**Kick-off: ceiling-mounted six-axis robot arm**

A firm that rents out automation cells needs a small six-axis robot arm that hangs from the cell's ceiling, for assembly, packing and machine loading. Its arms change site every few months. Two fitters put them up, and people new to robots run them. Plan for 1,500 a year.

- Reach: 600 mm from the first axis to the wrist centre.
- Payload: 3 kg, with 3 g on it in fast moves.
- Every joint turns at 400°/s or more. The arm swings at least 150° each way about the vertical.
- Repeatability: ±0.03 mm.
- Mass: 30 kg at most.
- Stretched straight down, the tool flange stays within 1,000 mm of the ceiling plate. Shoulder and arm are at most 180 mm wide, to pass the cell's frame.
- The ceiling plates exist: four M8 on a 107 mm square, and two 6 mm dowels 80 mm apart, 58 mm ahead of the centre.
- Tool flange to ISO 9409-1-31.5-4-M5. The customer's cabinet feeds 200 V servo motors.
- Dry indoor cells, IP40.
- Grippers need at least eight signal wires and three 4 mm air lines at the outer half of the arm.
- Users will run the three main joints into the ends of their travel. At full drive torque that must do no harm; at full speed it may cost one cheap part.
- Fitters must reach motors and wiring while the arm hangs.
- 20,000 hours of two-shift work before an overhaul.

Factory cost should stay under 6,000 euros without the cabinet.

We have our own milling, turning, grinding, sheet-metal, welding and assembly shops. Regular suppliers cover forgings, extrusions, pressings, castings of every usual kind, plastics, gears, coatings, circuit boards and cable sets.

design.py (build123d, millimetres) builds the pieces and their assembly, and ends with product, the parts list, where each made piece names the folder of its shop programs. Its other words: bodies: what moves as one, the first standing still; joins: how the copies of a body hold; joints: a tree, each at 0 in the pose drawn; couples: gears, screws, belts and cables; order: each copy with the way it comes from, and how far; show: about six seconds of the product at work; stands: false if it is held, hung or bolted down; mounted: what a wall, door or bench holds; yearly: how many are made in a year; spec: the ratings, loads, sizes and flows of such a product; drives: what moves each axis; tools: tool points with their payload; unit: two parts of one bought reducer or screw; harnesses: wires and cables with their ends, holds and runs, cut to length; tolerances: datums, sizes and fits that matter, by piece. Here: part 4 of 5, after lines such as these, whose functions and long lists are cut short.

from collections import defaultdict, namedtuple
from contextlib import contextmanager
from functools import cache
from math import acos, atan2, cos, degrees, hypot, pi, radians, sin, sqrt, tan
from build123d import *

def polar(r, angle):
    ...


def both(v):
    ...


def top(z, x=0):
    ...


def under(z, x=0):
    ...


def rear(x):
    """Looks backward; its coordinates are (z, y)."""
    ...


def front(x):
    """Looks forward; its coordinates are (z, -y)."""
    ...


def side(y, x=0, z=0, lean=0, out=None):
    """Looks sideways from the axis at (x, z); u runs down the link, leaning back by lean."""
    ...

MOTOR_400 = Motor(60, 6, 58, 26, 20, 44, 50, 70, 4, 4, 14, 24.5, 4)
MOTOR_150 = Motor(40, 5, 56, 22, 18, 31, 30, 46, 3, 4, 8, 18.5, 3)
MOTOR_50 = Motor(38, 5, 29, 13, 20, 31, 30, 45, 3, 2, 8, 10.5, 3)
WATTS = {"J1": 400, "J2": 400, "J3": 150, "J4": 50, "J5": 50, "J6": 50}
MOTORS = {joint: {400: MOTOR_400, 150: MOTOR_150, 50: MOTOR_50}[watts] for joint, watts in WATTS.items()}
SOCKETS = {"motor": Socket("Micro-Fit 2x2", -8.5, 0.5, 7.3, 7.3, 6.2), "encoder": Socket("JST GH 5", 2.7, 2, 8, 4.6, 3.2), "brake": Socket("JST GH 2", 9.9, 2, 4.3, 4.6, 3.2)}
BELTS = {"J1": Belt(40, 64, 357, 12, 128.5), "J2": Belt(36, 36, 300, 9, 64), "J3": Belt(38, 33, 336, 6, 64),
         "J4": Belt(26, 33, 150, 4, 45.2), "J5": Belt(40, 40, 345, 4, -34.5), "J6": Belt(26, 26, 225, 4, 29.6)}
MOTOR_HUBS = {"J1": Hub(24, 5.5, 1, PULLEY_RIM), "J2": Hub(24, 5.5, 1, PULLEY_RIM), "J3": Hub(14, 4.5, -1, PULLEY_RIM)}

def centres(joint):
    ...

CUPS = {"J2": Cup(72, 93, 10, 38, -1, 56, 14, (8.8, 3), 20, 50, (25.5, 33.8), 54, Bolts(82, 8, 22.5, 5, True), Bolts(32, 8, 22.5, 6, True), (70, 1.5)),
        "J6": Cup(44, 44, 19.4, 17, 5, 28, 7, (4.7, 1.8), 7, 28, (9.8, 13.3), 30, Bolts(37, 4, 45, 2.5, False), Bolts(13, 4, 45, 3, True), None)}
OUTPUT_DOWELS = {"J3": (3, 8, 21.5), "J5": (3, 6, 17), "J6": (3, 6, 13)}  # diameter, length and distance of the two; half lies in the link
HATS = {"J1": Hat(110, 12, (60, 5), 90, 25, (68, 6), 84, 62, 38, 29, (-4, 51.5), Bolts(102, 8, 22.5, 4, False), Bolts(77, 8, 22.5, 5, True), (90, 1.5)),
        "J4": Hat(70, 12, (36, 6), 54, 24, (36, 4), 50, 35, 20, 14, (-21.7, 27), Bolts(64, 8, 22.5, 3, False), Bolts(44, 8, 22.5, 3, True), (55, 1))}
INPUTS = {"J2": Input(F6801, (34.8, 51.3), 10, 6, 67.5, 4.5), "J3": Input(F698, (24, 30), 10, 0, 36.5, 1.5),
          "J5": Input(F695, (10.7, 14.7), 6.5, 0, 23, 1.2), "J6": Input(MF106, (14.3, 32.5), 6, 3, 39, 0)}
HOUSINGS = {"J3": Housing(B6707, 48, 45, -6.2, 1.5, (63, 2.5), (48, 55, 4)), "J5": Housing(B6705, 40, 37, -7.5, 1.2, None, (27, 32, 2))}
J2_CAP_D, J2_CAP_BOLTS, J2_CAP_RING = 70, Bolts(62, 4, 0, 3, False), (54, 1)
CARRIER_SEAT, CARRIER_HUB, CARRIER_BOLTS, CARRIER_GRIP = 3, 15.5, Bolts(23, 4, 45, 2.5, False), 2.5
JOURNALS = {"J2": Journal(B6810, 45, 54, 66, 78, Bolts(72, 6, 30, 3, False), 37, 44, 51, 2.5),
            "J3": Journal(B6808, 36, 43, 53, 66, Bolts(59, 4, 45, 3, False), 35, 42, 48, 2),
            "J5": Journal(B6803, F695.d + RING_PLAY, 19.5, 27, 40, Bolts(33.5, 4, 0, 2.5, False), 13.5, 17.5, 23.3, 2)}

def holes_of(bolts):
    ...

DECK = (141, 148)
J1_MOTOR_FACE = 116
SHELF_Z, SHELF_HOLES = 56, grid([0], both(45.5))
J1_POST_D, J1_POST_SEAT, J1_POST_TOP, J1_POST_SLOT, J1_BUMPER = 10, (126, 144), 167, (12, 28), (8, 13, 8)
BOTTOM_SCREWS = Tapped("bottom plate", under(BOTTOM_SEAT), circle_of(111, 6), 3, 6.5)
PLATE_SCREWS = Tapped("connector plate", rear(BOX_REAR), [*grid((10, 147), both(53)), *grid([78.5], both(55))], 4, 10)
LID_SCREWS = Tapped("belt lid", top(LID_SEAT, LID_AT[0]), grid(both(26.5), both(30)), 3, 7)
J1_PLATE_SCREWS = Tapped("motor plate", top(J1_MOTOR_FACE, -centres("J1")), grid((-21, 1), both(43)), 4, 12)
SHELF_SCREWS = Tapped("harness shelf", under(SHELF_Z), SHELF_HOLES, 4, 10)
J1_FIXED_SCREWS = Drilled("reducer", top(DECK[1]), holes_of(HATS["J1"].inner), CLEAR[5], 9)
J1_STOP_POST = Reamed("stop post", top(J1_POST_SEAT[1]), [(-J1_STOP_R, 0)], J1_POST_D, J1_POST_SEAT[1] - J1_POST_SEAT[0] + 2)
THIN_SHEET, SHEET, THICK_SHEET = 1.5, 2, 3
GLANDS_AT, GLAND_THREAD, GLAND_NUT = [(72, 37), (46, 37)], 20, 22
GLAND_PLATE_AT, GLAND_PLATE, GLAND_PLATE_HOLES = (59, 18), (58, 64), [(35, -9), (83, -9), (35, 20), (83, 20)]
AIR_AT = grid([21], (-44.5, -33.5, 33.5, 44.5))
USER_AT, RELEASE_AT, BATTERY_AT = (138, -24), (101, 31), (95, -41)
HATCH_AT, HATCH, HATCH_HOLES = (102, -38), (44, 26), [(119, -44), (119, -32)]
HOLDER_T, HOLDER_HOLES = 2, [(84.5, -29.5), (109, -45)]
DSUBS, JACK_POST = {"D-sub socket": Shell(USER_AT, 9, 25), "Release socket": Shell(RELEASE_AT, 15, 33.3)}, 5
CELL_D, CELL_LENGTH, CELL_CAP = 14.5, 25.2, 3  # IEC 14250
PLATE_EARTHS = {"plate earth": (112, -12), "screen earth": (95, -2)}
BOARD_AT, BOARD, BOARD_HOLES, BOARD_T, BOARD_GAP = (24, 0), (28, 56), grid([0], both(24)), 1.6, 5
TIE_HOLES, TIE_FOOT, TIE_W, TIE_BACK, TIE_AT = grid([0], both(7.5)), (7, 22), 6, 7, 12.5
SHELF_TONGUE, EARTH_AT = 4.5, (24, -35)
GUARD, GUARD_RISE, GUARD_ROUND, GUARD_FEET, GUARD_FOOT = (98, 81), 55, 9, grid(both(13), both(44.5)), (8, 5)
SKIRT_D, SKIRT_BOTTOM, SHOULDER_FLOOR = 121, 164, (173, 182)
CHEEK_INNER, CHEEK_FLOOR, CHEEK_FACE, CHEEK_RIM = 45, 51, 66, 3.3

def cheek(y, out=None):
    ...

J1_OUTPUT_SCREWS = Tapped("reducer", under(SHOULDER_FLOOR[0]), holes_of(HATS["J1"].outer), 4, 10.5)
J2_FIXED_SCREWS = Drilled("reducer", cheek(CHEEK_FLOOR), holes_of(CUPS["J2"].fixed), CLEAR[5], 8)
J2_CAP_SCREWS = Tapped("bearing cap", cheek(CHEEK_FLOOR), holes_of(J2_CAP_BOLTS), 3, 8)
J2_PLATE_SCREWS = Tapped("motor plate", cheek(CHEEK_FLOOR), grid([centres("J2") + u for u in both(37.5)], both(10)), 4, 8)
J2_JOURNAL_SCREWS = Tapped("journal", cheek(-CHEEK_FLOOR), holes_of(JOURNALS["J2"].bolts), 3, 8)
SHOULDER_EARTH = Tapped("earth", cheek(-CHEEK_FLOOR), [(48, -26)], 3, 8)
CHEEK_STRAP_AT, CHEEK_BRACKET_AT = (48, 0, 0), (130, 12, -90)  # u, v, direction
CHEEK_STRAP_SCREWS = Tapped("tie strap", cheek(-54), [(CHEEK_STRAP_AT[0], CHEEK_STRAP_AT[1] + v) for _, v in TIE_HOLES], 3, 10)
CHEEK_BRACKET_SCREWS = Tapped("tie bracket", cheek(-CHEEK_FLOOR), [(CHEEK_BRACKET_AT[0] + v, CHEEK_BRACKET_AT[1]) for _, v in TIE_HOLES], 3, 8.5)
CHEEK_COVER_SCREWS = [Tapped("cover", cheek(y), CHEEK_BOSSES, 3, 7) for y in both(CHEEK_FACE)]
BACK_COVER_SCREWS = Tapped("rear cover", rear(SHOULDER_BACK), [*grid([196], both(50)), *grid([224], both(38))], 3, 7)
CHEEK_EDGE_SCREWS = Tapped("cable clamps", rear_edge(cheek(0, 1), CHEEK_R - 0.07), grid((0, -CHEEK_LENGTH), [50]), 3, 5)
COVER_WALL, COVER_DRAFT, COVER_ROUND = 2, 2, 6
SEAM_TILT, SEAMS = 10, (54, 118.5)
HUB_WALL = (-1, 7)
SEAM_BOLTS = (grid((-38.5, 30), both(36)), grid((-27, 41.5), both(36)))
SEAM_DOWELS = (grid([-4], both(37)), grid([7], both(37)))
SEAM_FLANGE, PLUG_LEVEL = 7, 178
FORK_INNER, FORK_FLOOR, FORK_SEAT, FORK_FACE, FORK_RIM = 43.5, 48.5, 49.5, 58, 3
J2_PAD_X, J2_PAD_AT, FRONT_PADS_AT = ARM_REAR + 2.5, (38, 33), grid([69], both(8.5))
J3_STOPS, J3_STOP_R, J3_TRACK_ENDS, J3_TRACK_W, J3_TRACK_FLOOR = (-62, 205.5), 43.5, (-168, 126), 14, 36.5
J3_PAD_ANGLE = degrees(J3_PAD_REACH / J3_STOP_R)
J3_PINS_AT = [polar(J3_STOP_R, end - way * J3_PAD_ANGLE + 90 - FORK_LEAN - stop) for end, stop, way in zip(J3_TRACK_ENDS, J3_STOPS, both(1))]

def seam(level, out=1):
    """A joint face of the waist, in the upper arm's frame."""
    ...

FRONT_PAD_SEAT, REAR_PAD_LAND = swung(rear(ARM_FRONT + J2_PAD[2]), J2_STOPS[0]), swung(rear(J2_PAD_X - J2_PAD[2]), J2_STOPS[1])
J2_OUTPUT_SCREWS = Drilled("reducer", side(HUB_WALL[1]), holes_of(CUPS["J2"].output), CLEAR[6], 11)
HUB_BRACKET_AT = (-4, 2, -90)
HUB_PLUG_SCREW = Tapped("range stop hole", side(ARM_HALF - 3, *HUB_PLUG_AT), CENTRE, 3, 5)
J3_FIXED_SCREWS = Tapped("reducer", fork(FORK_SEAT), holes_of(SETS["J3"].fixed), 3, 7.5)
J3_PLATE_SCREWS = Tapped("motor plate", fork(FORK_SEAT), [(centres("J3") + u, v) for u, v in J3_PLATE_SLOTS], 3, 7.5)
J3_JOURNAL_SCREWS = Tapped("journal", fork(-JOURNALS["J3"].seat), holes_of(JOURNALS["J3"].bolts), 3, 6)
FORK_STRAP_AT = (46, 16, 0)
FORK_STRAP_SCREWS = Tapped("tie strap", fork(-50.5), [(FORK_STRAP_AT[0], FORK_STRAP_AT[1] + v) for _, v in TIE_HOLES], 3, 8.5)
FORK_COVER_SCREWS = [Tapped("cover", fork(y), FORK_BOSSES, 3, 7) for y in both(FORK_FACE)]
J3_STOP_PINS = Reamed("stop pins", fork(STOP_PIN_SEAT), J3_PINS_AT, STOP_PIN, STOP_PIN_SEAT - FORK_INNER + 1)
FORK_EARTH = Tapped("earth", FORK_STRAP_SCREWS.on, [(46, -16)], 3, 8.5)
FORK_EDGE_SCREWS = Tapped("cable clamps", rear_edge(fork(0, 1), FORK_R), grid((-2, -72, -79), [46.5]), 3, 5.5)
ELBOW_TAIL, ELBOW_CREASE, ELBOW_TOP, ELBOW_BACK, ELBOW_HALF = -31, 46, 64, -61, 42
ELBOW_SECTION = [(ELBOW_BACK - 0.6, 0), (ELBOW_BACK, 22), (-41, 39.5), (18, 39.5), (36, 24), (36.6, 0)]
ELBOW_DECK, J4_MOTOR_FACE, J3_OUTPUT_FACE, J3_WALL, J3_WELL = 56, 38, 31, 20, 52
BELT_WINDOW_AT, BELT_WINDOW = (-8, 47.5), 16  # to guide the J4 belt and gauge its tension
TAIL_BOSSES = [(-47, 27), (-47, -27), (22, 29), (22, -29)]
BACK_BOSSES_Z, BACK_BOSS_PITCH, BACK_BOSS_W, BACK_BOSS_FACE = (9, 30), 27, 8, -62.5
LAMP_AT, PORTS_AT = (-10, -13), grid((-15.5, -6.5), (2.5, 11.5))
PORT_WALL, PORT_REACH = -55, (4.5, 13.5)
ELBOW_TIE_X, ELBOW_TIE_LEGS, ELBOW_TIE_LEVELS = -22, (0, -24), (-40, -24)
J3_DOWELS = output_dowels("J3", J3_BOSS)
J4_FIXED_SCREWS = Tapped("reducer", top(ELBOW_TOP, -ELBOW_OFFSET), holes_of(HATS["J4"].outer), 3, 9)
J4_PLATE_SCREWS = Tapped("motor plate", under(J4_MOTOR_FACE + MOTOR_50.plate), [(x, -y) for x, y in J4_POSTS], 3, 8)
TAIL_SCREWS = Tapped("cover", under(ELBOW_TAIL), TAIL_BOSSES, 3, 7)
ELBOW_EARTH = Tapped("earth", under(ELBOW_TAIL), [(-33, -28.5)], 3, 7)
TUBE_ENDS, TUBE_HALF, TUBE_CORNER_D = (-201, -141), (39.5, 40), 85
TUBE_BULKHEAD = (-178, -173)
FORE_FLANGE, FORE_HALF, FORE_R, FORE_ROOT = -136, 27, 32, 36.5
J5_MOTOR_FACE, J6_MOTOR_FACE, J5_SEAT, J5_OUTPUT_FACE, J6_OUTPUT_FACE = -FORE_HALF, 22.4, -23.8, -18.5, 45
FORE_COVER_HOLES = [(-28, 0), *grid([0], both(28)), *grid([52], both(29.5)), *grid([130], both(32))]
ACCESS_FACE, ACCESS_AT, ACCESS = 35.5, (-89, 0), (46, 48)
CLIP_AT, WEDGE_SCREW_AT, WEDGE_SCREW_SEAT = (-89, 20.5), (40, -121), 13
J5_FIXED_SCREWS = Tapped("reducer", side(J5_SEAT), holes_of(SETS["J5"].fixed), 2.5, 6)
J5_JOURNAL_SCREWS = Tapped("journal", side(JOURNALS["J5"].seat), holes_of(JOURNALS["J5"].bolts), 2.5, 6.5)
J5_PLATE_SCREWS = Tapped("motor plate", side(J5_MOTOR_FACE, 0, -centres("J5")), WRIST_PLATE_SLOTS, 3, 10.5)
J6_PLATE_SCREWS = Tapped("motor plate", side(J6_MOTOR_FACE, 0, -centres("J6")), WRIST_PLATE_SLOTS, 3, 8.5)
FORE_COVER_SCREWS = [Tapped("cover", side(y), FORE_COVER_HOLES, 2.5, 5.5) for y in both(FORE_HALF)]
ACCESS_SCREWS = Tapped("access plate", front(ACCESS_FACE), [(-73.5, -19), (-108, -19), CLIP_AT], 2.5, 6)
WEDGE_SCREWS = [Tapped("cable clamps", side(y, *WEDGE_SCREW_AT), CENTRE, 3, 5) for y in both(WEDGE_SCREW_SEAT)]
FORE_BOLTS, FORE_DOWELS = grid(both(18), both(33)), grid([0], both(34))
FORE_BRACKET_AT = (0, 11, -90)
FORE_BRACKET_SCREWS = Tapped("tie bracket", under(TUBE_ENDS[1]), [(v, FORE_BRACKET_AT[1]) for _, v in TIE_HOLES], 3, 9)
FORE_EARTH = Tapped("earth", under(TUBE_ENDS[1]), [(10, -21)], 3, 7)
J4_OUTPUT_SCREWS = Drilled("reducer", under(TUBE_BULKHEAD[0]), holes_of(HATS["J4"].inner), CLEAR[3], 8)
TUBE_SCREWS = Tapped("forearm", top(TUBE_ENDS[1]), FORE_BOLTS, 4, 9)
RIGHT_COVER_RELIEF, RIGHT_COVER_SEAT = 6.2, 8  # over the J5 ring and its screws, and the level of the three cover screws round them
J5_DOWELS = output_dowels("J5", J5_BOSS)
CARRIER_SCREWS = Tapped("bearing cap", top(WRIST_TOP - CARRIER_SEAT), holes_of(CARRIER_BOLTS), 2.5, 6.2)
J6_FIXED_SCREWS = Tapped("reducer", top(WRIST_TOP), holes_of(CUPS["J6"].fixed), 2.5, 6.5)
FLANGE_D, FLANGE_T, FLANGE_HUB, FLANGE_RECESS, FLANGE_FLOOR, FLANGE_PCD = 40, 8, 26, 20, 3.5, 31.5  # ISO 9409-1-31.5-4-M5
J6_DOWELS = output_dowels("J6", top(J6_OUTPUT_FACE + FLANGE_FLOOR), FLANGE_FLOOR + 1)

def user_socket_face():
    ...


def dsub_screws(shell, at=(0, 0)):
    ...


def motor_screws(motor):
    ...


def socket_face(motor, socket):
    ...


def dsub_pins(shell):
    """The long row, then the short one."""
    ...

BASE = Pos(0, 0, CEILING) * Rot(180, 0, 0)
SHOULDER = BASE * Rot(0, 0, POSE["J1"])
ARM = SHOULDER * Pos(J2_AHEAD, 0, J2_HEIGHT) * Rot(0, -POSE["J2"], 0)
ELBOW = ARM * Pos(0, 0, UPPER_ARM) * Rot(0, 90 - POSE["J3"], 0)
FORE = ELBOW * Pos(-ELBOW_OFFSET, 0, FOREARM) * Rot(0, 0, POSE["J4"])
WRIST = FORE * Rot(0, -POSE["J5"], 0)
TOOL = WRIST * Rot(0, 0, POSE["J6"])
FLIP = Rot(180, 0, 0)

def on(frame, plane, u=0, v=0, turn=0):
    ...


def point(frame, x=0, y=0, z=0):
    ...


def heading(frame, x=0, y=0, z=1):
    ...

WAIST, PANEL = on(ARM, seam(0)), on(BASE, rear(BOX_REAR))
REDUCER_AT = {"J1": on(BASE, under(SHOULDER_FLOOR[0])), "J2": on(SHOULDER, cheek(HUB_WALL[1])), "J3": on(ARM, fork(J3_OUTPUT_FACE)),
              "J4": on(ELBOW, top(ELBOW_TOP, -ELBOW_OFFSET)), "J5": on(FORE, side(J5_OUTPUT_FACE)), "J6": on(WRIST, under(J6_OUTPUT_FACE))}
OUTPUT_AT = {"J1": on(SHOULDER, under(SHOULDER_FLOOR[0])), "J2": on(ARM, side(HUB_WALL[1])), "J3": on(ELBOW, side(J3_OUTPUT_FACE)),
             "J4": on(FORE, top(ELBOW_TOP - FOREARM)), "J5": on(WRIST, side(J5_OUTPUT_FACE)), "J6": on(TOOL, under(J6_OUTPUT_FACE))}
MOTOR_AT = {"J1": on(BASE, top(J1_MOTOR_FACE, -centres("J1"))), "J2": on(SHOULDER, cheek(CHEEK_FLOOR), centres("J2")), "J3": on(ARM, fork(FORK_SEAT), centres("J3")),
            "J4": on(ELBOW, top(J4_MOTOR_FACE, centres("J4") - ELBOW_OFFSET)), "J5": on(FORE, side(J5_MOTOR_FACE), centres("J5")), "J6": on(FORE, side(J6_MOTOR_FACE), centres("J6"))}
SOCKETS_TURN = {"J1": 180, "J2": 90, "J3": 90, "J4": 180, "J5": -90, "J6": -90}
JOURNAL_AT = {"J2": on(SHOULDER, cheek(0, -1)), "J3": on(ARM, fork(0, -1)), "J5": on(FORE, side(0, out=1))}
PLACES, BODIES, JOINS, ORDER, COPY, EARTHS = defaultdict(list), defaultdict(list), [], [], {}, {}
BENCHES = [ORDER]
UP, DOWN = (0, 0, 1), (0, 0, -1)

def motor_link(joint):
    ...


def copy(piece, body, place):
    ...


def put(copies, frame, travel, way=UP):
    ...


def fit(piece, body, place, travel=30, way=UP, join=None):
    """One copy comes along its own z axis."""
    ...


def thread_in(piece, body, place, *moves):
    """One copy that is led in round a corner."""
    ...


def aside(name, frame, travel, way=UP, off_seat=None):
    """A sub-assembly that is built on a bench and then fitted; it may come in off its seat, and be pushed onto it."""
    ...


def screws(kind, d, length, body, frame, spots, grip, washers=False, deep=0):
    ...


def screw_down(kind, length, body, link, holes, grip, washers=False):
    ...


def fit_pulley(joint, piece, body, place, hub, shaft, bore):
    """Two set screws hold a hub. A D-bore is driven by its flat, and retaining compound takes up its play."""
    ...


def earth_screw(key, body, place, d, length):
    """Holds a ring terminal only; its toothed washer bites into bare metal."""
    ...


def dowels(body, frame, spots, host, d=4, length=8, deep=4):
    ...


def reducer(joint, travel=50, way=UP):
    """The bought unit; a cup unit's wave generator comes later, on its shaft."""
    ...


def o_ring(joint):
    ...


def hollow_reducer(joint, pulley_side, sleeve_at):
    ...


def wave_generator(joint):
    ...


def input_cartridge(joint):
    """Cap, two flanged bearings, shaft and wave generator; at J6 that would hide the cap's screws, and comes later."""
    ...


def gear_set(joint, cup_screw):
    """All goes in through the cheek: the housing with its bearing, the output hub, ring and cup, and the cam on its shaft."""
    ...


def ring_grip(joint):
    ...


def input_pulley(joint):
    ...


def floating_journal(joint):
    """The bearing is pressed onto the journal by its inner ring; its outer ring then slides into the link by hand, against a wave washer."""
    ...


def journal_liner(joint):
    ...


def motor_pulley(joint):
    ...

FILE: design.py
def motor_unit(joint, travel, way=UP):
    motor, at, link, size = MOTORS[joint], MOTOR_AT[joint], motor_link(joint), f"{WATTS[joint]} W"
    turned_at = at * Rot(0, 0, SOCKETS_TURN[joint])
    with aside(f"{joint} motor unit", at, travel, way):
        fit("Wrist motor plate" if link == "forearm" else f"{joint} motor plate", link, at)
        for part in ("stator", "brake", "encoder"):
            COPY[joint, part] = copy(f"{size} motor {part}", link, turned_at)
        COPY[joint, "rotor"] = copy(f"{size} motor rotor", f"{joint} rotor", at)
        put([COPY[joint, part] for part in ("stator", "rotor", "brake", "encoder")], at, 30, DOWN)
        screws("Cap", motor.screw, motor.flange + motor.plate, link, at * FLIP, [(u, -v) for u, v in motor_screws(motor)], motor.flange, deep=motor.stator + motor.brake)
        pulley_at = at * Pos(0, 0, pulley_reach(joint))
        COPY[joint, "motor pulley"] = fit_pulley(joint, motor_pulley(joint), f"{joint} rotor", pulley_at, MOTOR_HUBS.get(joint), COPY[joint, "rotor"], motor.shaft)


def pulley_reach(joint):
    face = {"J1": J1_MOTOR_FACE, "J2": CHEEK_FLOOR, "J3": FORK_SEAT, "J4": J4_MOTOR_FACE, "J5": J5_MOTOR_FACE, "J6": J6_MOTOR_FACE}
    return abs(BELTS[joint].plane - face[joint])


def belt(joint):
    place = MOTOR_AT[joint] * Rot(0, 0, 180 * (joint == "J1")) * Pos(-centres(joint), 0, pulley_reach(joint))
    # The endless belt goes in with the loose motor unit and is looped over the flangeless pulley
    BENCHES[-1].append({"put": [copy(f"{joint} belt", motor_link(joint), place)], "in_place": "wound"})


def tie_mount(key, piece, body, place, length, hanging=False):
    """A strap or bracket on its two screws; a hanging bracket points its tongue into the wall."""
    COPY[key] = fit(piece, body, place * Pos(0, 0, THIN_SHEET) * FLIP, 30, DOWN) if hanging else fit(piece, body, place)
    screws("Button", 3, length, body, place, TIE_HOLES, THIN_SHEET)


# J1: the reducer is screwed under the shoulder, and both are set on the base
base_casting = fit("Base", "base", BASE)
POST_AT = BASE * Pos(*J1_STOP_POST.at[0])
post = fit("J1 stop post", "base", POST_AT, 40, join=(base_casting, "press"))
fit("Stop bumper", "base", POST_AT * Pos(0, 0, J1_POST_TOP - J1_BUMPER[2]), join=(post, "press"))
with aside("shoulder", BASE, 80):
    hollow_reducer("J1", REDUCER_AT["J1"], SHOULDER * Pos(0, 0, SHOULDER_FLOOR[0] + HATS["J1"].flange_pilot[1]))
    shoulder = fit("Shoulder", "shoulder", SHOULDER)
    for spot in FRONT_PADS_AT:
        fit("J2 stop pad", "shoulder", on(SHOULDER, FRONT_PAD_SEAT, *spot), join=(shoulder, "glue"))
    screw_down("Button", 4, "shoulder", SHOULDER, CHEEK_EDGE_SCREWS, 0)
    screw_down("Cap", 20, "shoulder", SHOULDER, J1_OUTPUT_SCREWS, HATS["J1"].flange_t)
screws("Cap", 5, 16, "base", on(BASE, under(DECK[0])), J1_FIXED_SCREWS.at, 0)
motor_unit("J1", 90, (-1, 0, 0))
belt("J1")
screw_down("Cap", 12, "base", BASE, J1_PLATE_SCREWS, MOTOR_400.plate, True)
SHELF_AT, BOARD_PLACE = on(BASE, under(SHELF_Z)), on(BASE, under(SHELF_Z - THICK_SHEET - BOARD_GAP), *BOARD_AT)
with aside("harness shelf", BASE, 125, DOWN):
    fit("Harness shelf", "base", SHELF_AT)
    put([copy("Board spacer", "base", BOARD_PLACE * Pos(*spot, -BOARD_GAP)) for spot in BOARD_HOLES], BOARD_PLACE, 10)
    fit("Battery board", "base", BOARD_PLACE)
    screws("Button", 3, 10, "base", BOARD_PLACE, BOARD_HOLES, BOARD_T)
    earth_screw("earth", "base", SHELF_AT * Pos(*EARTH_AT, THICK_SHEET), 4, 8)
    fit("Nut M4", "base", SHELF_AT * Pos(*EARTH_AT) * FLIP)
    guard_at = BASE * Pos(0, 0, SHELF_Z + GUARD_FOOT[1] + COVER_WALL)
    fit("Guard floor", "base", guard_at * FLIP, way=DOWN)
    fit("Cable guard", "base", guard_at)
    screws("Cap", 3, 12, "base", guard_at, GUARD_FEET, COVER_WALL)
screw_down("Cap", 10, "base", BASE, SHELF_SCREWS, THICK_SHEET)

# J2: the hub with its reducer slides between the cheeks 1 mm off the seat, which spares the O-ring; the cap centres it before it is bolted
with aside("arm hub", ARM, 120, off_seat=(0, -1, 0)):
    hub = fit("Arm hub", "upper arm", ARM)
    reducer("J2")
    screws("Cap", 6, 20, "upper arm", on(ARM, side(HUB_WALL[0])), J2_OUTPUT_SCREWS.at, 0)
    fit("Screw shield", "upper arm", on(ARM, side(HUB_WALL[0])), 55, join=(hub, "press"))
    o_ring("J2")
    fit("J2 stop pad", "upper arm", on(ARM, rear(J2_PAD_X), *J2_PAD_AT), join=(hub, "glue"))
    screw_down("Button", 4, "upper arm", ARM, HUB_PLUG_SCREW, 0)
    dowels("upper arm", on(ARM, seam(SEAMS[0])), SEAM_DOWELS[0], hub)
    tie_mount("hub tie", "Tie bracket", "upper arm", on(ARM, seam(SEAMS[0]), *HUB_BRACKET_AT), 6)
fit("O-ring {}x{}".format(*J2_CAP_RING), "shoulder", on(SHOULDER, cheek(CHEEK_FLOOR - 0.3 * J2_CAP_RING[1])))
input_cartridge("J2")
screw_down("Cap", 10, "shoulder", SHOULDER, J2_CAP_SCREWS, INPUTS["J2"].cap_t)
screws("Cap", 5, 16, "shoulder", on(SHOULDER, J2_FIXED_SCREWS.on), J2_FIXED_SCREWS.at, 0)
floating_journal("J2")
screw_down("Button", 8, "shoulder", SHOULDER, J2_JOURNAL_SCREWS, JOURNALS["J2"].flange_t)
journal_liner("J2")
input_pulley("J2")
motor_unit("J2", 130)
belt("J2")
screw_down("Cap", 10, "shoulder", SHOULDER, J2_PLATE_SCREWS, MOTOR_400.plate, True)
tie_mount("shoulder tie", "Tie bracket", "shoulder", on(SHOULDER, CHEEK_BRACKET_SCREWS.on, *CHEEK_BRACKET_AT), 6, True)
tie_mount("cheek tie", "Tie strap", "shoulder", on(SHOULDER, CHEEK_STRAP_SCREWS.on, *CHEEK_STRAP_AT), 8)
earth_screw("shoulder earth", "shoulder", on(SHOULDER, SHOULDER_EARTH.on, *SHOULDER_EARTH.at[0]), 3, 6)

# Upper arm: fork and waist are dowelled and bolted together, then to the hub
with aside("upper arm", WAIST, 40):
    arm_fork = fit("Arm fork", "upper arm", ARM)
    for spot in J3_PINS_AT:
        fit("J3 stop pin", "upper arm", on(ARM, J3_STOP_PINS.on, *spot), join=(arm_fork, "press"))
    screw_down("Button", 4, "upper arm", ARM, FORK_EDGE_SCREWS, 0)
    dowels("upper arm", on(ARM, seam(SEAMS[1], -1)), SEAM_DOWELS[1], arm_fork)
    fit("Arm waist", "upper arm", WAIST, 20, DOWN)
    for u, v in SEAM_BOLTS[1]:
        thread_in("Cap screw M5x16", "upper arm", on(ARM, seam(SEAMS[1] - SEAM_FLANGE, -1), u, v), (0, 0, 17), (0, v / 2, 0))
for u, v in SEAM_BOLTS[0]:
    thread_in("Cap screw M5x16", "upper arm", on(ARM, seam(SEAMS[0] + SEAM_FLANGE), u, v), (0, 0, 17), (0, v / 2, 0))
for spot in SEAM_BOLTS[0][2:]:
    fit("Hole plug", "upper arm", on(ARM, seam(PLUG_LEVEL), *spot), join=(arm_fork, "press"))
tie_mount("fork tie", "Tie strap", "upper arm", on(ARM, FORK_STRAP_SCREWS.on, *FORK_STRAP_AT), 8)
earth_screw("fork earth", "upper arm", on(ARM, FORK_EARTH.on, *FORK_EARTH.at[0]), 3, 6)

# J4 is built into the elbow on the bench
ELBOW_PORTS = [(on(ELBOW, front(PORT_WALL), z, -y, 180), PORT_REACH[k // 2]) for k, (z, y) in enumerate(PORTS_AT)]
with aside("elbow", ELBOW, 100):
    elbow = fit("Elbow", "elbow", ELBOW)
    screws("Set", 5, 4, "elbow", on(ELBOW, rear(BACK_BOSS_FACE)), PORTS_AT, 0)
    fit("Lamp", "elbow", on(ELBOW, rear(BACK_BOSS_FACE), *LAMP_AT))
    for angle, way in zip(J3_TRACK_ENDS, both(1)):
        fit("J3 stop pad", "elbow", on(ELBOW, side(J3_TRACK_FLOOR), *polar(J3_STOP_R, angle), angle - way * (90 + J3_PAD_ANGLE / 2)), join=(elbow, "glue"))
    dowels("elbow", on(ELBOW, J3_DOWELS.on), J3_DOWELS.at, elbow, *OUTPUT_DOWELS["J3"][:2], J3_DOWELS.depth)
    fit("J3 lip seal", "elbow", on(ELBOW, side(ELBOW_HALF - HOUSINGS["J3"].seal[2])), join=(elbow, "press"))
    earth_screw("elbow earth", "elbow", on(ELBOW, ELBOW_EARTH.on, *ELBOW_EARTH.at[0]), 3, 6)
    with aside("J4 reducer", ELBOW, 40):
        hollow_reducer("J4", REDUCER_AT["J4"] * FLIP, FORE * Pos(0, 0, TUBE_BULKHEAD[0] + HATS["J4"].small_pilot[1]))
    screw_down("Cap", 20, "elbow", ELBOW, J4_FIXED_SCREWS, HATS["J4"].flange_t)
    motor_unit("J4", 90, DOWN)
    belt("J4")
    plate_back = on(ELBOW, under(J4_MOTOR_FACE))
    screws("Cap", 3, 10, "elbow", plate_back, J4_PLATE_SCREWS.at[2:], 0, True, deep=70)
    fit("Elbow bracket", "elbow", plate_back, 80)
    screws("Cap", 3, 12, "elbow", plate_back, J4_PLATE_SCREWS.at[:2], THICK_SHEET, True, deep=70)
    fit("Window plug", "elbow", on(ELBOW, side(5 - ELBOW_SECTION[2][1], *BELT_WINDOW_AT)), join=(elbow, "press"))
    for k, (place, reach) in enumerate(ELBOW_PORTS):
        COPY["port", k] = thread_in("Short air elbow" if reach == PORT_REACH[0] else "Long air elbow", "elbow", place, (0, 0, 12.3), (40, 0, 0))

# J3: the gear set goes through the cheek, and its cup is screwed to the elbow from inside
floating_journal("J3")
screw_down("Button", 6, "upper arm", ARM, J3_JOURNAL_SCREWS, JOURNALS["J3"].flange_t)
journal_liner("J3")
gear_set("J3", 14)
screw_down("Cap", 16, "upper arm", ARM, J3_FIXED_SCREWS, ring_grip("J3"))
input_pulley("J3")
motor_unit("J3", 115)
belt("J3")
screw_down("Cap", 10, "upper arm", ARM, J3_PLATE_SCREWS, MOTOR_150.plate, True)

# Forearm
tube = fit("Forearm tube", "forearm", FORE, 40)
screws("Cap", 3, 12, "forearm", on(FORE, top(TUBE_BULKHEAD[1])), J4_OUTPUT_SCREWS.at, 0)
dowels("forearm", on(FORE, top(TUBE_ENDS[1])), FORE_DOWELS, tube)
with aside("forearm", FORE, 40):
    fit("Forearm", "forearm", FORE)
    for holes in WEDGE_SCREWS:
        screw_down("Button", 4, "forearm", FORE, holes, 0)
    tie_mount("forearm tie", "Tie bracket", "forearm", on(FORE, FORE_BRACKET_SCREWS.on, *FORE_BRACKET_AT), 8)
    earth_screw("forearm earth", "forearm", on(FORE, FORE_EARTH.on, *FORE_EARTH.at[0]), 3, 6)
screw_down("Cap", 12, "forearm", FORE, TUBE_SCREWS, FORE_FLANGE - TUBE_ENDS[1])

# J6 and J5: the wrist is built on the bench and hung between the forearm's cheeks
with aside("wrist", FORE, 80):
    wrist = fit("Wrist housing", "wrist", WRIST)
    input_cartridge("J6")
    screw_down("Cap", 8, "wrist", WRIST, CARRIER_SCREWS, CARRIER_GRIP)
    wave_generator("J6")
    reducer("J6", 30, DOWN)
    screw_down("Cap", 25, "wrist", WRIST, J6_FIXED_SCREWS, CUPS["J6"].flange_t)
    with aside("tool flange", TOOL, 30):
        dowels("flange", OUTPUT_AT["J6"], J6_DOWELS.at, fit("Tool flange", "flange", TOOL), *OUTPUT_DOWELS["J6"][:2], OUTPUT_DOWELS["J6"][1] / 2)
    screws("Cap", 3, 10, "flange", on(TOOL, top(J6_OUTPUT_FACE)), holes_of(CUPS["J6"].output), FLANGE_FLOOR)
dowels("wrist", on(WRIST, J5_DOWELS.on), J5_DOWELS.at, wrist, *OUTPUT_DOWELS["J5"][:2], J5_DOWELS.depth)
gear_set("J5", 8)
screw_down("Button", 12, "forearm", FORE, J5_FIXED_SCREWS, ring_grip("J5"))
input_pulley("J5")
floating_journal("J5")
screw_down("Button", 6, "forearm", FORE, J5_JOURNAL_SCREWS, JOURNALS["J5"].flange_t)
for wrist_joint, plate_screws in (("J6", J6_PLATE_SCREWS), ("J5", J5_PLATE_SCREWS)):
    motor_unit(wrist_joint, 85)
    belt(wrist_joint)
    screw_down("Cap", 10, "forearm", FORE, plate_screws, MOTOR_50.plate, True)

# Connector plate
OUTSIDE = PANEL * Pos(0, 0, THICK_SHEET)
with aside("connector plate", PANEL, 40):
    fit("Connector plate", "base", PANEL)
    for stud, spot in PLATE_EARTHS.items():
        earth_screw(stud, "base", PANEL * Pos(*spot) * FLIP, 4, 6)
    with aside("gland plate", OUTSIDE, 20):
        fit("Gland plate", "base", OUTSIDE)
        for gland, spot in zip(("Power gland", "Signal gland"), GLANDS_AT):
            fit(gland, "base", OUTSIDE * Pos(*spot, SHEET))
            fit("Gland nut", "base", OUTSIDE * Pos(*spot) * FLIP)
    screws("Button", 3, 6, "base", OUTSIDE, GLAND_PLATE_HOLES, SHEET)
    for spot in AIR_AT:
        fit("Air union", "base", OUTSIDE * Pos(*spot))
        fit("Union nut", "base", PANEL * Pos(*spot) * FLIP)
    for (piece, size), closure in zip(DSUBS.items(), ("Dust cap", "Shorting plug")):
        socket = fit(piece, "base", OUTSIDE * Pos(*size.at))
        put([copy("Jack post", "base", OUTSIDE * Pos(*hole, 1)) for hole in dsub_screws(size, size.at)], OUTSIDE, 10)
        fit(closure, "base", OUTSIDE * Pos(*size.at), join=(socket, "press") if closure == "Dust cap" else None)
    fit("Battery holder", "base", OUTSIDE, 35)
    screws("Sunk", 3, 8, "base", OUTSIDE, HOLDER_HOLES, HOLDER_T)
    fit("Lithium cell", "base", OUTSIDE * Pos(*BATTERY_AT, HOLDER_T - CELL_CAP - CELL_LENGTH), 35)
    fit("Battery cap", "base", OUTSIDE * Pos(*BATTERY_AT, HOLDER_T))
    fit("Battery hatch", "base", OUTSIDE * Pos(0, 0, HOLDER_T))
    screws("Button", 3, 8, "base", OUTSIDE, HATCH_HOLES, HOLDER_T + THIN_SHEET)
screw_down("Button", 10, "base", BASE, PLATE_SCREWS, THICK_SHEET)

# Covers, once the harness is in
for cover, link, frame, holes, grip, length in (
        ("Bottom plate", "base", BASE, BOTTOM_SCREWS, THICK_SHEET, 8),
        *[("Shoulder cover", "shoulder", SHOULDER, holes, COVER_WALL, 8) for holes in CHEEK_COVER_SCREWS],
        ("Rear cover", "shoulder", SHOULDER, BACK_COVER_SCREWS, COVER_WALL, 8),
        *[("Arm cover", "upper arm", ARM, holes, COVER_WALL, 8) for holes in FORK_COVER_SCREWS]):
    fit(cover, link, on(frame, holes.on), 60)
    screw_down("Button", length, link, frame, holes, grip)
RIGHT_SIDE = on(FORE, side(-FORE_HALF))
fit("Right forearm cover", "forearm", RIGHT_SIDE, 60)
screws("Button", 2.5, 12, "forearm", RIGHT_SIDE, FORE_COVER_HOLES[:3], RIGHT_COVER_SEAT)
screws("Button", 2.5, 6, "forearm", RIGHT_SIDE, FORE_COVER_HOLES[3:], COVER_WALL)
thread_in("Elbow cover", "elbow", on(ELBOW, TAIL_SCREWS.on), (0, 0, 4), (-45, 0, 13), (-70, 0, 0))
for u, v in TAIL_BOSSES:
    thread_in("Button screw M3x8", "elbow", on(ELBOW, TAIL_SCREWS.on.offset(COVER_WALL), u, v), (0, 0, 42), (u, 0, 0))
LEFT_SIDE = on(FORE, side(FORE_HALF))
with aside("left forearm cover", LEFT_SIDE, 45):
    fit("User socket", "forearm", on(LEFT_SIDE, user_socket_face()), 15, join=(fit("Left forearm cover", "forearm", LEFT_SIDE), "snap"))
screw_down("Button", 6, "forearm", FORE, FORE_COVER_SCREWS[1], COVER_WALL)
fit("Access plate", "forearm", on(FORE, ACCESS_SCREWS.on))
screws("Button", 2.5, 6, "forearm", on(FORE, ACCESS_SCREWS.on), ACCESS_SCREWS.at[:2], 1)
fit("Tube clip", "forearm", on(FORE, front(ACCESS_FACE + 1), *CLIP_AT))
screws("Button", 2.5, 6, "forearm", on(FORE, ACCESS_SCREWS.on), [CLIP_AT], 2.5)
fit("Belt lid", "base", on(BASE, LID_SCREWS.on), 10)
screw_down("Sunk", 8, "base", BASE, LID_SCREWS, THICK_SHEET)

# ================================================================ wiring
# The drives, the 24 V supply and the two-channel stop circuit are in the controller's cabinet; the stop cuts motor power and brake supply.
# Power cable: 200 V three-phase from one drive per motor (J1, J2 2.6 A, 8 A peak; J3 1.3 A, 4 A peak; J4 to J6 0.6 A, 2 A peak), two earth cores,
#   one switched 24 V output per brake (0.3 A) with a common return, and 24 V for the motor-power lamp (20 mA).
#   Its cores follow IEC 60204-1, and the brakes lose 2.7% on 10 m. Its screen ends under a screw of its own on the connector plate.
# Brake release socket: pins 1 to 6 lie on the six coils and pin 7 on their return; the shorting plug joins 7 to the controller's return on 8.
# Signal cable: 24 V, 0.15 A and one RS-485 pair per encoder, to the battery board, which makes 5 V, 0.6 A, adds the 3.6 V backup rail and feeds the six encoders.
# Each cable, socket and the cell on the connector plate has a plug behind it. With 60 mm of slack in these and in the hoses, the plate is drawn off
#   and unplugged while the arm hangs; the J1 motor's plugs then face the opening.
# Earth goes to the connector plate, the base and each motor, and by a wire of its own to shoulder, upper arm, elbow and forearm. The pairs' screens end on GND
# User lines: nine wires of 0.5 A from the base's D-sub to the forearm's socket, and four 4 mm air tubes from the base to the elbow's ports.
# Motor cores have plugs and jackets of their own, and through J4 a sleeve; every single wire that lies beside them is insulated for 600 V.
MOTOR_CABLE = {400: (0.34, 3.2, 2.6), 150: (0.2, 2.7, 1.3), 50: (0.14, 2.5, 0.6)}  # mm2, diameter with thin PTFE walls, amps
ENCODER_PINS = [("+5V", "red", 0.1), ("GND", "black", 0.1), ("VBAT", "orange", 0.01), ("SD{}+", "blue", 0.02), ("SD{}-", "white", 0.02)]
CORE_COLOURS = ["white", "brown", "green", "yellow", "grey", "pink", "blue", "red", "black"]
SIGNAL_PINS = [*[(net.format(n), colour, load) for n in range(1, 7) for net, colour, load in ENCODER_PINS[3:]], ("GND", "black", 0.15), ("+24V", "red", 0.15)]
PHASES = {"U": "red", "V": "white", "W": "black"}
BRAKE_AMPS, LIGHT_WIRE, CONTROL_WIRE, POWER_WIRE, EARTH_WIRE = 0.3, 0.08, 0.25, 0.75, 1.5  # mm2
# The power cable's two plugs: net, mm2 outside and inside the arm, colour and amps of each pin
PLUG_PINS = {"motors": [*[(phase + joint[1], POWER_WIRE, MOTOR_CABLE[watts][0], colour, MOTOR_CABLE[watts][2]) for joint, watts in WATTS.items() for phase, colour in PHASES.items()],
                        *[("PE", POWER_WIRE, POWER_WIRE, "green-yellow", 0)] * 2],
             "brakes": [*[(f"BRAKE{n}", CONTROL_WIRE, LIGHT_WIRE, "yellow", BRAKE_AMPS) for n in range(1, 7)], ("0V", POWER_WIRE, CONTROL_WIRE, "blue", 6 * BRAKE_AMPS),
                        ("LAMP+", CONTROL_WIRE, LIGHT_WIRE, "red", 0.02), ("LAMP-", CONTROL_WIRE, LIGHT_WIRE, "black", 0.02)]}
RELEASE_PINS = [*[(f"BRAKE{n}", "yellow", BRAKE_AMPS) for n in range(1, 7)], ("RETURN", "brown", 6 * BRAKE_AMPS), ("0V", "blue", 6 * BRAKE_AMPS)]
USER_PINS = [(f"USER{k}", colour, 0.5) for k, colour in enumerate(CORE_COLOURS, 1)]
# Plug pairs behind the connector plate, no two alike: kind, place, the way into the arm, and the way of the row
AHEAD, LEFT = (1, 0, 0), (0, 1, 0)
PLUGS = {"motors": ("Micro-Fit 2x10", (-106, 35.5, 72), AHEAD, UP), "brakes": ("Micro-Fit 2x5", (-106, 45.5, 72), AHEAD, UP),
         "release": ("Micro-Fit 2x4", (-106, 41, 98), AHEAD, UP), "signal": ("DF11 2x7", (-112, 39, 45), AHEAD, UP),
         "user": ("DF11 2x5", (-137, -24, 88), DOWN, LEFT), "battery": ("JST SM 2", (-95, -40, 95), AHEAD, UP)}
# Open coils, braided and greased, take up the joints' turning: radius, angle and level about the axis
J1_COIL = [(16, 100, 80), (33, 155, 88), (33, 215, 90), (33, 275, 92), (33, 335, 94), (15, 390, 103)]
J3_COIL = [(29, 55, 61), (26, 100, 62), (26, 150, 62), (22, 200, 62), (14, 245, 55), (9, 280, 44), (14, 325, 31), *[(19, angle, 26) for angle in range(365, 620, 50)]]

CHEEK, FORK = JOURNAL_AT["J2"], JOURNAL_AT["J3"]


def end(copy_name, by, place, **more):
    """A wire end that leaves along the place's z axis."""
    return {"on": copy_name, "by": by, "at": point(place), "out": heading(place), "row": heading(place, 1, 0, 0), **more}


def tie(copy_name, frame, at, along):
    return {"tie": copy_name, "at": point(frame, *at), "along": heading(frame, *along)}


def breakout(frame, at, along):
    return {"at": point(frame, *at), "along": heading(frame, *Vector(along).normalized())}


def pin_field(place, count, columns, pitch):
    rows = -(-count // columns)
    return {str(k + 1): point(place, (k // columns - (rows - 1) / 2) * pitch, (k % columns - (columns - 1) / 2) * pitch) for k in range(count)}


def cable_end(spot, count, columns):
    """A controller cable, where it leaves its gland."""
    place = OUTSIDE * Pos(*spot, SHEET + 26) * FLIP
    return {"by": "open", "at": point(place), "out": heading(place), "pins": pin_field(place, count, columns, 1), "fitted_in_place": True}


def gland_hold(name, spot):
    return {"by": name, "at": point(OUTSIDE, *spot, 8), "along": heading(OUTSIDE, *DOWN)}


def dsub_end(piece):
    shell = DSUBS[piece]
    place = OUTSIDE * Pos(*shell.at, -5) * FLIP
    return end(f"{piece}-1", "solder", place, pins={str(k): point(place, *spot) for k, spot in enumerate(dsub_pins(shell), 1)})


def cable(kind, d, start, finish, cores, start_pin=1, finish_pin=1):
    return {"kind": kind, "d": d, "from": start, "to": finish,
            "cores": [[net, str(start_pin + k), str(finish_pin + k), colour, load] for k, (net, colour, load) in enumerate(cores)]}


def data_pair(n, start, finish, pin):
    return cable("2x0.05 screened twisted pair robot cable", 1.5, start, finish, [(net.format(n), *rest) for net, *rest in ENCODER_PINS[3:]], pin, pin)


def wire(net, start, finish, size, colour, amps):
    return [net, start, finish, f"{size} mm2 PTFE 600 V {colour}", round(amps, 2)]


def inline_plug(name, way, other):
    """One half of a pair; its wires lead into the arm (1) or to the connector plate (-1)."""
    kind, at, inward, row = PLUGS[name]
    return {"by": kind, "at": point(BASE, *at), "out": heading(BASE, *Vector(inward) * way), "row": heading(BASE, *row), "mates": f"{other}.{name}"}


def earth_end(key, d, frame, out):
    return {"on": COPY[key], "by": f"ring M{d}", "at": point(EARTHS[key]), "out": heading(frame, *Vector(out).normalized()), "row": heading(EARTHS[key])}


def power_harness():
    pins = [(f"{name}.{k}", net, size, colour, amps) for name, row in PLUG_PINS.items() for k, (net, size, _, colour, amps) in enumerate(row, 1)]
    kind = f"{len(pins)}x{POWER_WIRE} screened PTFE cable"
    pins.append(("screen earth.1", "PE", EARTH_WIRE, "green", 0))
    return {"name": "Power", "after": "@connector plate",
            "ends": {"controller": cable_end(GLANDS_AT[0], len(pins), 6), "jacket": {"by": "strip", **breakout(PANEL, (*GLANDS_AT[0], -5), DOWN)},
                     "screen earth": earth_end("screen earth", 4, BASE, (0, 1, -2)), **{name: {**inline_plug(name, -1, "Arm"), "fitted_in_place": True} for name in PLUG_PINS}},
            "holds": {"gland": gland_hold("Power gland-1", GLANDS_AT[0])},
            "runs": [["controller", 20, "gland", 16, "jacket"], *[["jacket", 29, name] for name in PLUG_PINS], ["jacket", 50, point(BASE, -135, 22, 74), "screen earth"]],
            "wires": [wire(net, f"jacket.{k}", pin, *rest) for k, (pin, net, *rest) in enumerate(pins, 1)],
            "cables": [cable(kind, 12.5, "controller", "jacket", [(net, f"{colour} {size} mm2", amps) for _, net, size, colour, amps in pins])]}


def arm_connections():
    """The arm harness's ends, wires and cables."""
    ends = {**{name: inline_plug(name, 1, "Power") for name in PLUG_PINS}, "user": inline_plug("user", 1, "User"), "release": inline_plug("release", 1, "Release"),
            "jackets": {"by": "strip", **breakout(BASE, (-46, 20, 50), AHEAD)},
            "earth splice": {"by": "splice", **breakout(BASE, (-56, 30, 96), UP)}, "return splice": {"by": "splice", **breakout(BASE, (-63, 24, 94), UP)},
            "J3 motor": {"by": "strip", "body": "upper arm", **breakout(ARM, (-42, -8, 134), (-0.3, -0.6, 1))},
            "user cores": {"by": "strip", "body": "elbow", **breakout(ELBOW, (-20, -24, -40), DOWN)},
            "motor cores": {"by": "strip", "body": "elbow", **breakout(ELBOW, (-13, -24, -40), DOWN)},
            "earth": earth_end("earth", 4, BASE, (-1, 0, 0)), "plate earth": earth_end("plate earth", 4, BASE, (0, 0, -1)),
            "shoulder earth": earth_end("shoulder earth", 3, CHEEK, AHEAD), "fork earth": earth_end("fork earth", 3, FORK, AHEAD),
            "elbow earth": earth_end("elbow earth", 3, ELBOW, (0, -1, 0)), "forearm earth": earth_end("forearm earth", 3, FORE, (-3, -1, 0)),
            "lamp": end("Lamp-1", "JST PH 2", on(ELBOW, front(BACK_BOSS_FACE + 7), LAMP_AT[0], -LAMP_AT[1])),
            "user out": end("User socket-1", "JST SH 9", on(LEFT_SIDE, user_socket_face()) * Pos(0, 0, -5.9) * FLIP)}
    goals = {"motors": [*[f"jackets.{4 * n + k}" for n in range(6) for k in (1, 2, 3)], "earth splice.1", "earth splice.1"],
             "brakes": [*[f"release.{k}" for k in (1, 2, 3, 4, 5, 6, 8)], "lamp.1", "lamp.2"]}
    wires = [wire(net, f"{name}.{k}", goal, *rest) for name in PLUG_PINS for k, ((net, _, *rest), goal) in enumerate(zip(PLUG_PINS[name], goals[name]), 1)]
    wires += [wire("PE", "earth splice.1", f"{stud}.1", EARTH_WIRE, "green-yellow", 0) for stud in ("earth", "plate earth")]
    wires.append(wire("RETURN", "release.7", "return splice.1", CONTROL_WIRE, "brown", 6 * BRAKE_AMPS))
    bonds = ["earth splice", "shoulder earth", "fork earth", "elbow earth", "forearm earth"]
    wires += [wire("PE", f"{start}.1", f"{finish}.1", 0.5, "green-yellow", 0) for start, finish in zip(bonds, bonds[1:])]
    cables = []

    def stripped(size, d, start, start_pin, strip, pin, finish, cores):
        """The jacket ends early: only loose cores bear the twist of J4, and the turn behind the J3 motor's plug."""
        cables.append(cable(f"{len(cores)}x{size} PTFE robot cable", d, start, strip, cores, start_pin, pin))
        wires.extend(wire(net, f"{strip}.{pin + k}", f"{finish}.{k + 1}", size, colour, load) for k, (net, colour, load) in enumerate(cores))

    stripped(LIGHT_WIRE, 2.8, "user", 1, "user cores", 1, "user out", USER_PINS)
    for n, (joint, motor) in enumerate(MOTORS.items(), 1):
        for kind, socket in SOCKETS.items():
            mouth = on(MOTOR_AT[joint] * Rot(0, 0, SOCKETS_TURN[joint]), socket_face(motor, socket))
            ends[f"{kind} {n}"] = end(COPY[joint, "encoder"], socket.plug, mouth, keyed="reaches its own motor only")
        ends[f"board {n}"] = {"board": "Battery board-1", "ref": f"J{n}", "keyed": "numbered sleeve"}
        size, d, amps = MOTOR_CABLE[WATTS[joint]]
        cores = [*[(f"{phase}{n}", colour, amps) for phase, colour in PHASES.items()], ("PE", "green-yellow", 0)]
        if motor_link(joint) == "forearm":
            stripped(size, d, "jackets", 4 * n - 3, "motor cores", 4 * (n - 5) + 1, f"motor {n}", cores)
        elif joint == "J3":
            stripped(size, d, "jackets", 4 * n - 3, "J3 motor", 1, f"motor {n}", cores)
        else:
            cables.append(cable(f"4x{size} PTFE robot cable", d, "jackets", f"motor {n}", cores, 4 * n - 3))
        wires += [wire(f"BRAKE{n}", f"release.{n}", f"brake {n}.1", LIGHT_WIRE, "yellow", BRAKE_AMPS), wire("RETURN", "return splice.1", f"brake {n}.2", LIGHT_WIRE, "brown", BRAKE_AMPS)]
        wires += [wire(net, f"board {n}.{k}", f"encoder {n}.{k}", 0.05, colour, load) for k, (net, colour, load) in enumerate(ENCODER_PINS[:3], 1)]
        cables.append(data_pair(n, f"board {n}", f"encoder {n}", 4))
    for k, (spot, (place, reach)) in enumerate(zip(AIR_AT, ELBOW_PORTS), 1):
        ends[f"air in {k}"] = end(f"Air union-{k}", "fitting", OUTSIDE * Pos(*spot, -8) * FLIP)
        ends[f"air out {k}"] = end(COPY["port", k - 1], "fitting", on(place, front(8), reach))
        cables.append({"kind": "PU hose", "d": 4, "from": f"air in {k}", "to": f"air out {k}"})
    return ends, wires, cables


def arm_harness():
    ends, wires, cables = arm_connections()
    holds = {
        "box": breakout(BASE, (-73, 33, 74), (1, -0.8, 0)),
        "power bar": tie("Harness shelf-1", BASE, (-31, 21, 50), AHEAD),
        "user bar": tie("Harness shelf-1", BASE, (-31, -23, 53), AHEAD),
        "J1 motor": breakout(BASE, (-118, -27, 27), AHEAD),
        "left row": breakout(BASE, (4, 14, 15), (-1, 0, 0)),
        "right row": breakout(BASE, (4, -14, 15), (-1, 0, 0)),
        "shelf": tie("Harness shelf-1", BASE, (SHELF_TONGUE - 7, 0, SHELF_Z - TIE_AT), UP),
        "shoulder": tie(COPY["shoulder tie"], CHEEK, (132.5, -3.2, CHEEK_FLOOR + THIN_SHEET - TIE_AT), UP),
        "J2 motor": breakout(CHEEK, (126, -36, 28), (-1, -0.5, 0)),
        "cheek": tie(COPY["cheek tie"], CHEEK, (CHEEK_STRAP_AT[0] + TIE_AT, 0, 62), (-1, 0, 0)),
        "hub": tie(COPY["hub tie"], WAIST, (-4, -12.8, SEAMS[0] + TIE_AT), UP),
        "fork": tie(COPY["fork tie"], FORK, (FORK_STRAP_AT[0] + TIE_AT, FORK_STRAP_AT[1], 58), (-1, 0, 0)),
        "elbow": tie("Elbow bracket-1", ELBOW, (ELBOW_TIE_X + 6, ELBOW_TIE_LEGS[1], ELBOW_TIE_LEVELS[1]), DOWN),
        **{name: tie("Elbow bracket-1", ELBOW, (ELBOW_TIE_X + 2.6, y, ELBOW_TIE_LEVELS[0]), UP) for name, y in zip(("J4 signals", "J4 motors"), both(2.5))},
        **{name: tie(COPY["forearm tie"], FORE, (x, -1.4, TUBE_ENDS[1] - TIE_AT), UP) for name, x in zip(("forearm signals", "forearm motors"), both(2.5))},
        "J5 motor": breakout(FORE, (-27, -3, -124), (0, 0.7, 1)),
        "J6 motor": breakout(FORE, (27, -4, -92), (0, -1, 1)),
    }
    base, cheek_side, arm, fork_side, elbow_side, fore = [lambda *p, frame=frame: point(frame, *p) for frame in (BASE, CHEEK, ARM, FORK, ELBOW, FORE)]
    braid, sleeve = [lambda *via, cover=cover: {"via": list(via), "cover": cover} for cover in ("braid", "orange sleeve")]
    runs = [
        *[[name, 30, "box"] for name in PLUG_PINS], ["release", 42, "box"],
        ["plate earth", 135, base(-138, 0, 80), base(-134, 30, 90), base(-108, 41, 88), "box"],
        ["box", 33, "earth splice"], ["box", 26, "return splice"],
        ["box", 105, base(-59, 14, 78), base(-59, -6, 66), base(-61, 8, 51), "jackets", 15, "power bar"],
        ["power bar", 85, base(-12, 20, 38), base(-6, 10, 22), "shelf"],
        braid("user", 155, base(-132, -30, 62), base(-112, -41, 52), base(-72, -35, 56), base(-56, -14, 54), "user bar"),
        ["user bar", 85, base(-12, -20, 40), base(-6, -10, 24), "shelf"],
        ["earth", 70, base(-2, 26, 38), base(-3, 10, 26), "shelf"],
        ["motor 1", 195, base(-141, 19, 28), base(-125, 28, 27), base(-80, 27, 27), base(-20, 4, 22), "shelf"],
        ["encoder 1", 50, base(-138, -14, 27), "J1 motor"], ["brake 1", 38, base(-134, -18, 27), "J1 motor"],
        ["J1 motor", 140, base(-80, -27, 27), base(-20, -4, 22), "shelf"],
        *[[f"air in {k}", 225, base(-92, y, 19), base(-64, 0.6 * y, 16), base(-50, 0.2 * y, 44), base(-24, 0.15 * y, 14), "shelf"] for k, (_, y) in enumerate(AIR_AT, 1)],
        *[[f"board {n}", 32, "right row" if n < 4 else "left row"] for n in range(1, 7)],
        ["left row", 45, base(-6, 7, 22), "shelf"],
        ["right row", 45, base(-6, -7, 22), "shelf"],
        braid("shelf", 390, *[base(*polar(r, angle), z) for r, angle, z in J1_COIL], base(0, 0, 125), base(0, 0, 175), cheek_side(135, 4, 12), "shoulder"),
        ["shoulder", 145, cheek_side(134, -20, 22), cheek_side(128, -38, 28), cheek_side(108, -43, 36), "motor 2"],
        ["shoulder", 55, cheek_side(134, -18, 22), "J2 motor"], ["J2 motor", 45, "encoder 2"], ["J2 motor", 52, "brake 2"],
        braid("shoulder", 90, cheek_side(124, -1, 57), cheek_side(100, 0, 63), "cheek"),
        braid("cheek", 275, cheek_side(20, 10, 66), cheek_side(-10, 6, 58), cheek_side(0, -10, 36), cheek_side(26, 4, 22), cheek_side(4, 30, 20), cheek_side(-26, 4, 18), "hub"),
        ["cheek", 56, cheek_side(78, -12, 59), "shoulder earth"],
        ["fork", 60, fork_side(76, 0, 55), "fork earth"],
        ["hub", 168, arm(-5, -13, 108), arm(11, -20, 135), arm(14, -40, 158), fork_side(82, 20, 57), "fork"],
        ["hub", 75, arm(-27, -8, 108), "J3 motor"],
        sleeve("J3 motor", 36, arm(-47, -24, 145), "motor 3"),
        ["J3 motor", 46, arm(-45, -22, 152), "encoder 3"],
        ["J3 motor", 52, arm(-43, -24, 160), "brake 3"],
        braid("fork", 248, *[fork_side(*polar(r, angle), z) for r, angle, z in J3_COIL], "elbow"),
        *[["elbow", 80 if k < 3 else 85, elbow_side(-28, -10, -48), f"air out {k}"] for k in range(1, 5)],
        ["elbow", 65, elbow_side(-28, -22, -38), elbow_side(-40, -16, -20), "lamp"],
        ["elbow", 84, elbow_side(-13, -8, -42), elbow_side(-18, 11, -25), "motor 4"],
        ["elbow", 66, elbow_side(-17, -17, -40), elbow_side(-18, -11, -27), elbow_side(-16, -9, -11), "encoder 4"],
        ["elbow", 58, elbow_side(-14, -17, -38), elbow_side(-13, -11, -22), "brake 4"],
        ["elbow", 65, elbow_side(-28, -12, -42), elbow_side(-33, 6, -36), "elbow earth"],
        ["elbow", 17, "user cores"], ["elbow", 16.5, "motor cores"],
        braid("user cores", 42, elbow_side(-20, -13, -54), "J4 signals"),
        ["J4 signals", 157, fore(-2.5, 0, -220), fore(-2.5, 0, -175), "forearm signals"],
        sleeve("motor cores", 48, elbow_side(-15, -11, -56), "J4 motors", 157, fore(2.5, 0, -220), fore(2.5, 0, -175), "forearm motors"),
        sleeve("forearm motors", 68, fore(-10, 6, -141), fore(-27, 8, -128), "motor 5"),
        sleeve("forearm motors", 115, fore(12, 5, -141), fore(26, 5, -125), fore(27, -8, -85), "motor 6"),
        ["forearm motors", 55, fore(-8, 2, -139), fore(-14, -12, -146), "forearm earth"],
        braid("forearm signals", 50, fore(-14, -5, -141), "J5 motor"),
        ["J5 motor", 31, "encoder 5"], ["J5 motor", 29, "brake 5"],
        ["J5 motor", 85, fore(-27, 8, -102), fore(-27, 28, -103), fore(-20, 39, -97), "user out"],
        braid("forearm signals", 82, fore(12, 0, -141), fore(25, 0, -125), "J6 motor"),
        ["J6 motor", 31, "encoder 6"], ["J6 motor", 27, "brake 6"],
    ]
    # The harness is laid and tied as far as the open hub; the upper arm goes on over its tail, which is threaded on once the forearm tube is fitted
    for name in ("fork", "elbow", "J4 signals", "J4 motors"):
        holds[name]["after"] = "Forearm tube-1"
    for name in ("fork earth", "elbow earth", "lamp", *[f"{kind} {n}" for kind in SOCKETS for n in (3, 4)], *[f"air out {k}" for k in range(1, 5)]):
        ends[name]["after"] = "Forearm tube-1"
    return {"name": "Arm", "after": COPY["shoulder earth"], "ends": ends, "holds": holds, "runs": runs, "wires": wires, "cables": cables}


def signal_harnesses():
    def lines(start, finish):
        return {"wires": [[net, f"{start}.{k}", f"{finish}.{k}", f"AWG28 PTFE {colour}", load] for k, (net, colour, load) in list(enumerate(SIGNAL_PINS, 1))[-2:]],
                "cables": [data_pair(n, start, finish, 2 * n - 1) for n in range(1, 7)]}

    slack = [point(BASE, *spot) for spot in ((-80, 37, 43), (-62, 16, 40), (-52, 2, 36), (-42, 22, 42))]
    return [{"name": "Signal", "after": "@connector plate",
             "ends": {"controller": cable_end(GLANDS_AT[1], len(SIGNAL_PINS), 4), "signal": {**inline_plug("signal", -1, "Signal lead"), "fitted_in_place": True}},
             "holds": {"gland": gland_hold("Signal gland-1", GLANDS_AT[1])},
             "runs": [{"via": ["controller", 20, "gland", 41, "signal"], "cover": "sleeve"}], **lines("controller", "signal")},
            {"name": "Signal lead", "after": COPY["shoulder earth"],
             "ends": {"signal": inline_plug("signal", 1, "Signal"), "board": {"board": "Battery board-1", "ref": "J7"}},
             "holds": {"bar": tie("Harness shelf-1", BASE, (-24, 28.5, 50.5), AHEAD)},
             "runs": [{"via": ["signal", 146, *slack, "bar", 110, point(BASE, 14, 28, 18), point(BASE, 33, 6, 22), "board"], "cover": "grey braid"}], **lines("signal", "board")}]


def battery_harnesses():
    def lines(start, finish):
        return [[net, f"{start}.{k}", f"{finish}.{k}", f"AWG26 {colour}", 0.01] for k, (net, colour) in enumerate((("CELL", "red"), ("GND", "black")), 1)]

    slack = [point(BASE, *spot) for spot in ((-64, -30, 96), (-58, -10, 88), (-60, -14, 66), (-52, -29, 54))]
    return [{"name": "Battery", "after": "@connector plate",
             "ends": {"cell": end("Battery holder-1", "lead", OUTSIDE * Pos(*BATTERY_AT, -CELL_CAP - CELL_LENGTH - 0.8) * FLIP, pitch=3), "battery": inline_plug("battery", -1, "Battery lead")},
             "runs": [["cell", 12, "battery"]], "wires": lines("cell", "battery")},
            {"name": "Battery lead", "after": COPY["shoulder earth"],
             "ends": {"battery": inline_plug("battery", 1, "Battery"), "board": {"board": "Battery board-1", "ref": "J8"}},
             "holds": {"bar": tie("Harness shelf-1", BASE, (-24, -28.5, 51.8), AHEAD)},
             "runs": [{"via": ["battery", 135, *slack, "bar", 85, point(BASE, 16, -28, 24), "board"], "cover": "twisted"}], "wires": lines("battery", "board")}]


def socket_harnesses():
    """The tails of the two D-sub sockets, soldered on at the bench."""
    return [{"name": plug.title(), "after": f"{piece}-1", "ends": {"socket": dsub_end(piece), plug: {**inline_plug(plug, -1, "Arm"), "after": "@connector plate"}},
             "runs": [{"via": ["socket", length, plug], "cover": "grey braid"}],
             "wires": [wire(net, f"socket.{k}", f"{plug}.{k}", size, colour, load) for k, (net, colour, load) in enumerate(pins, 1)]}
            for piece, plug, length, size, pins in (("D-sub socket", "user", 52, LIGHT_WIRE, USER_PINS), ("Release socket", "release", 32, CONTROL_WIRE, RELEASE_PINS))]


# ================================================================ parts list
WHITE, GREY = "#d8dcdb", "#4d4f52"
CAST, MOULDED, STEEL_SHEET, BAR, SHAFT_STEEL = "aluminium A356", "ABS", "mild steel S235", "aluminium 6061-T6", "alloy steel 42CrMo4"
URETHANE = "TPU"  # 95 Shore A
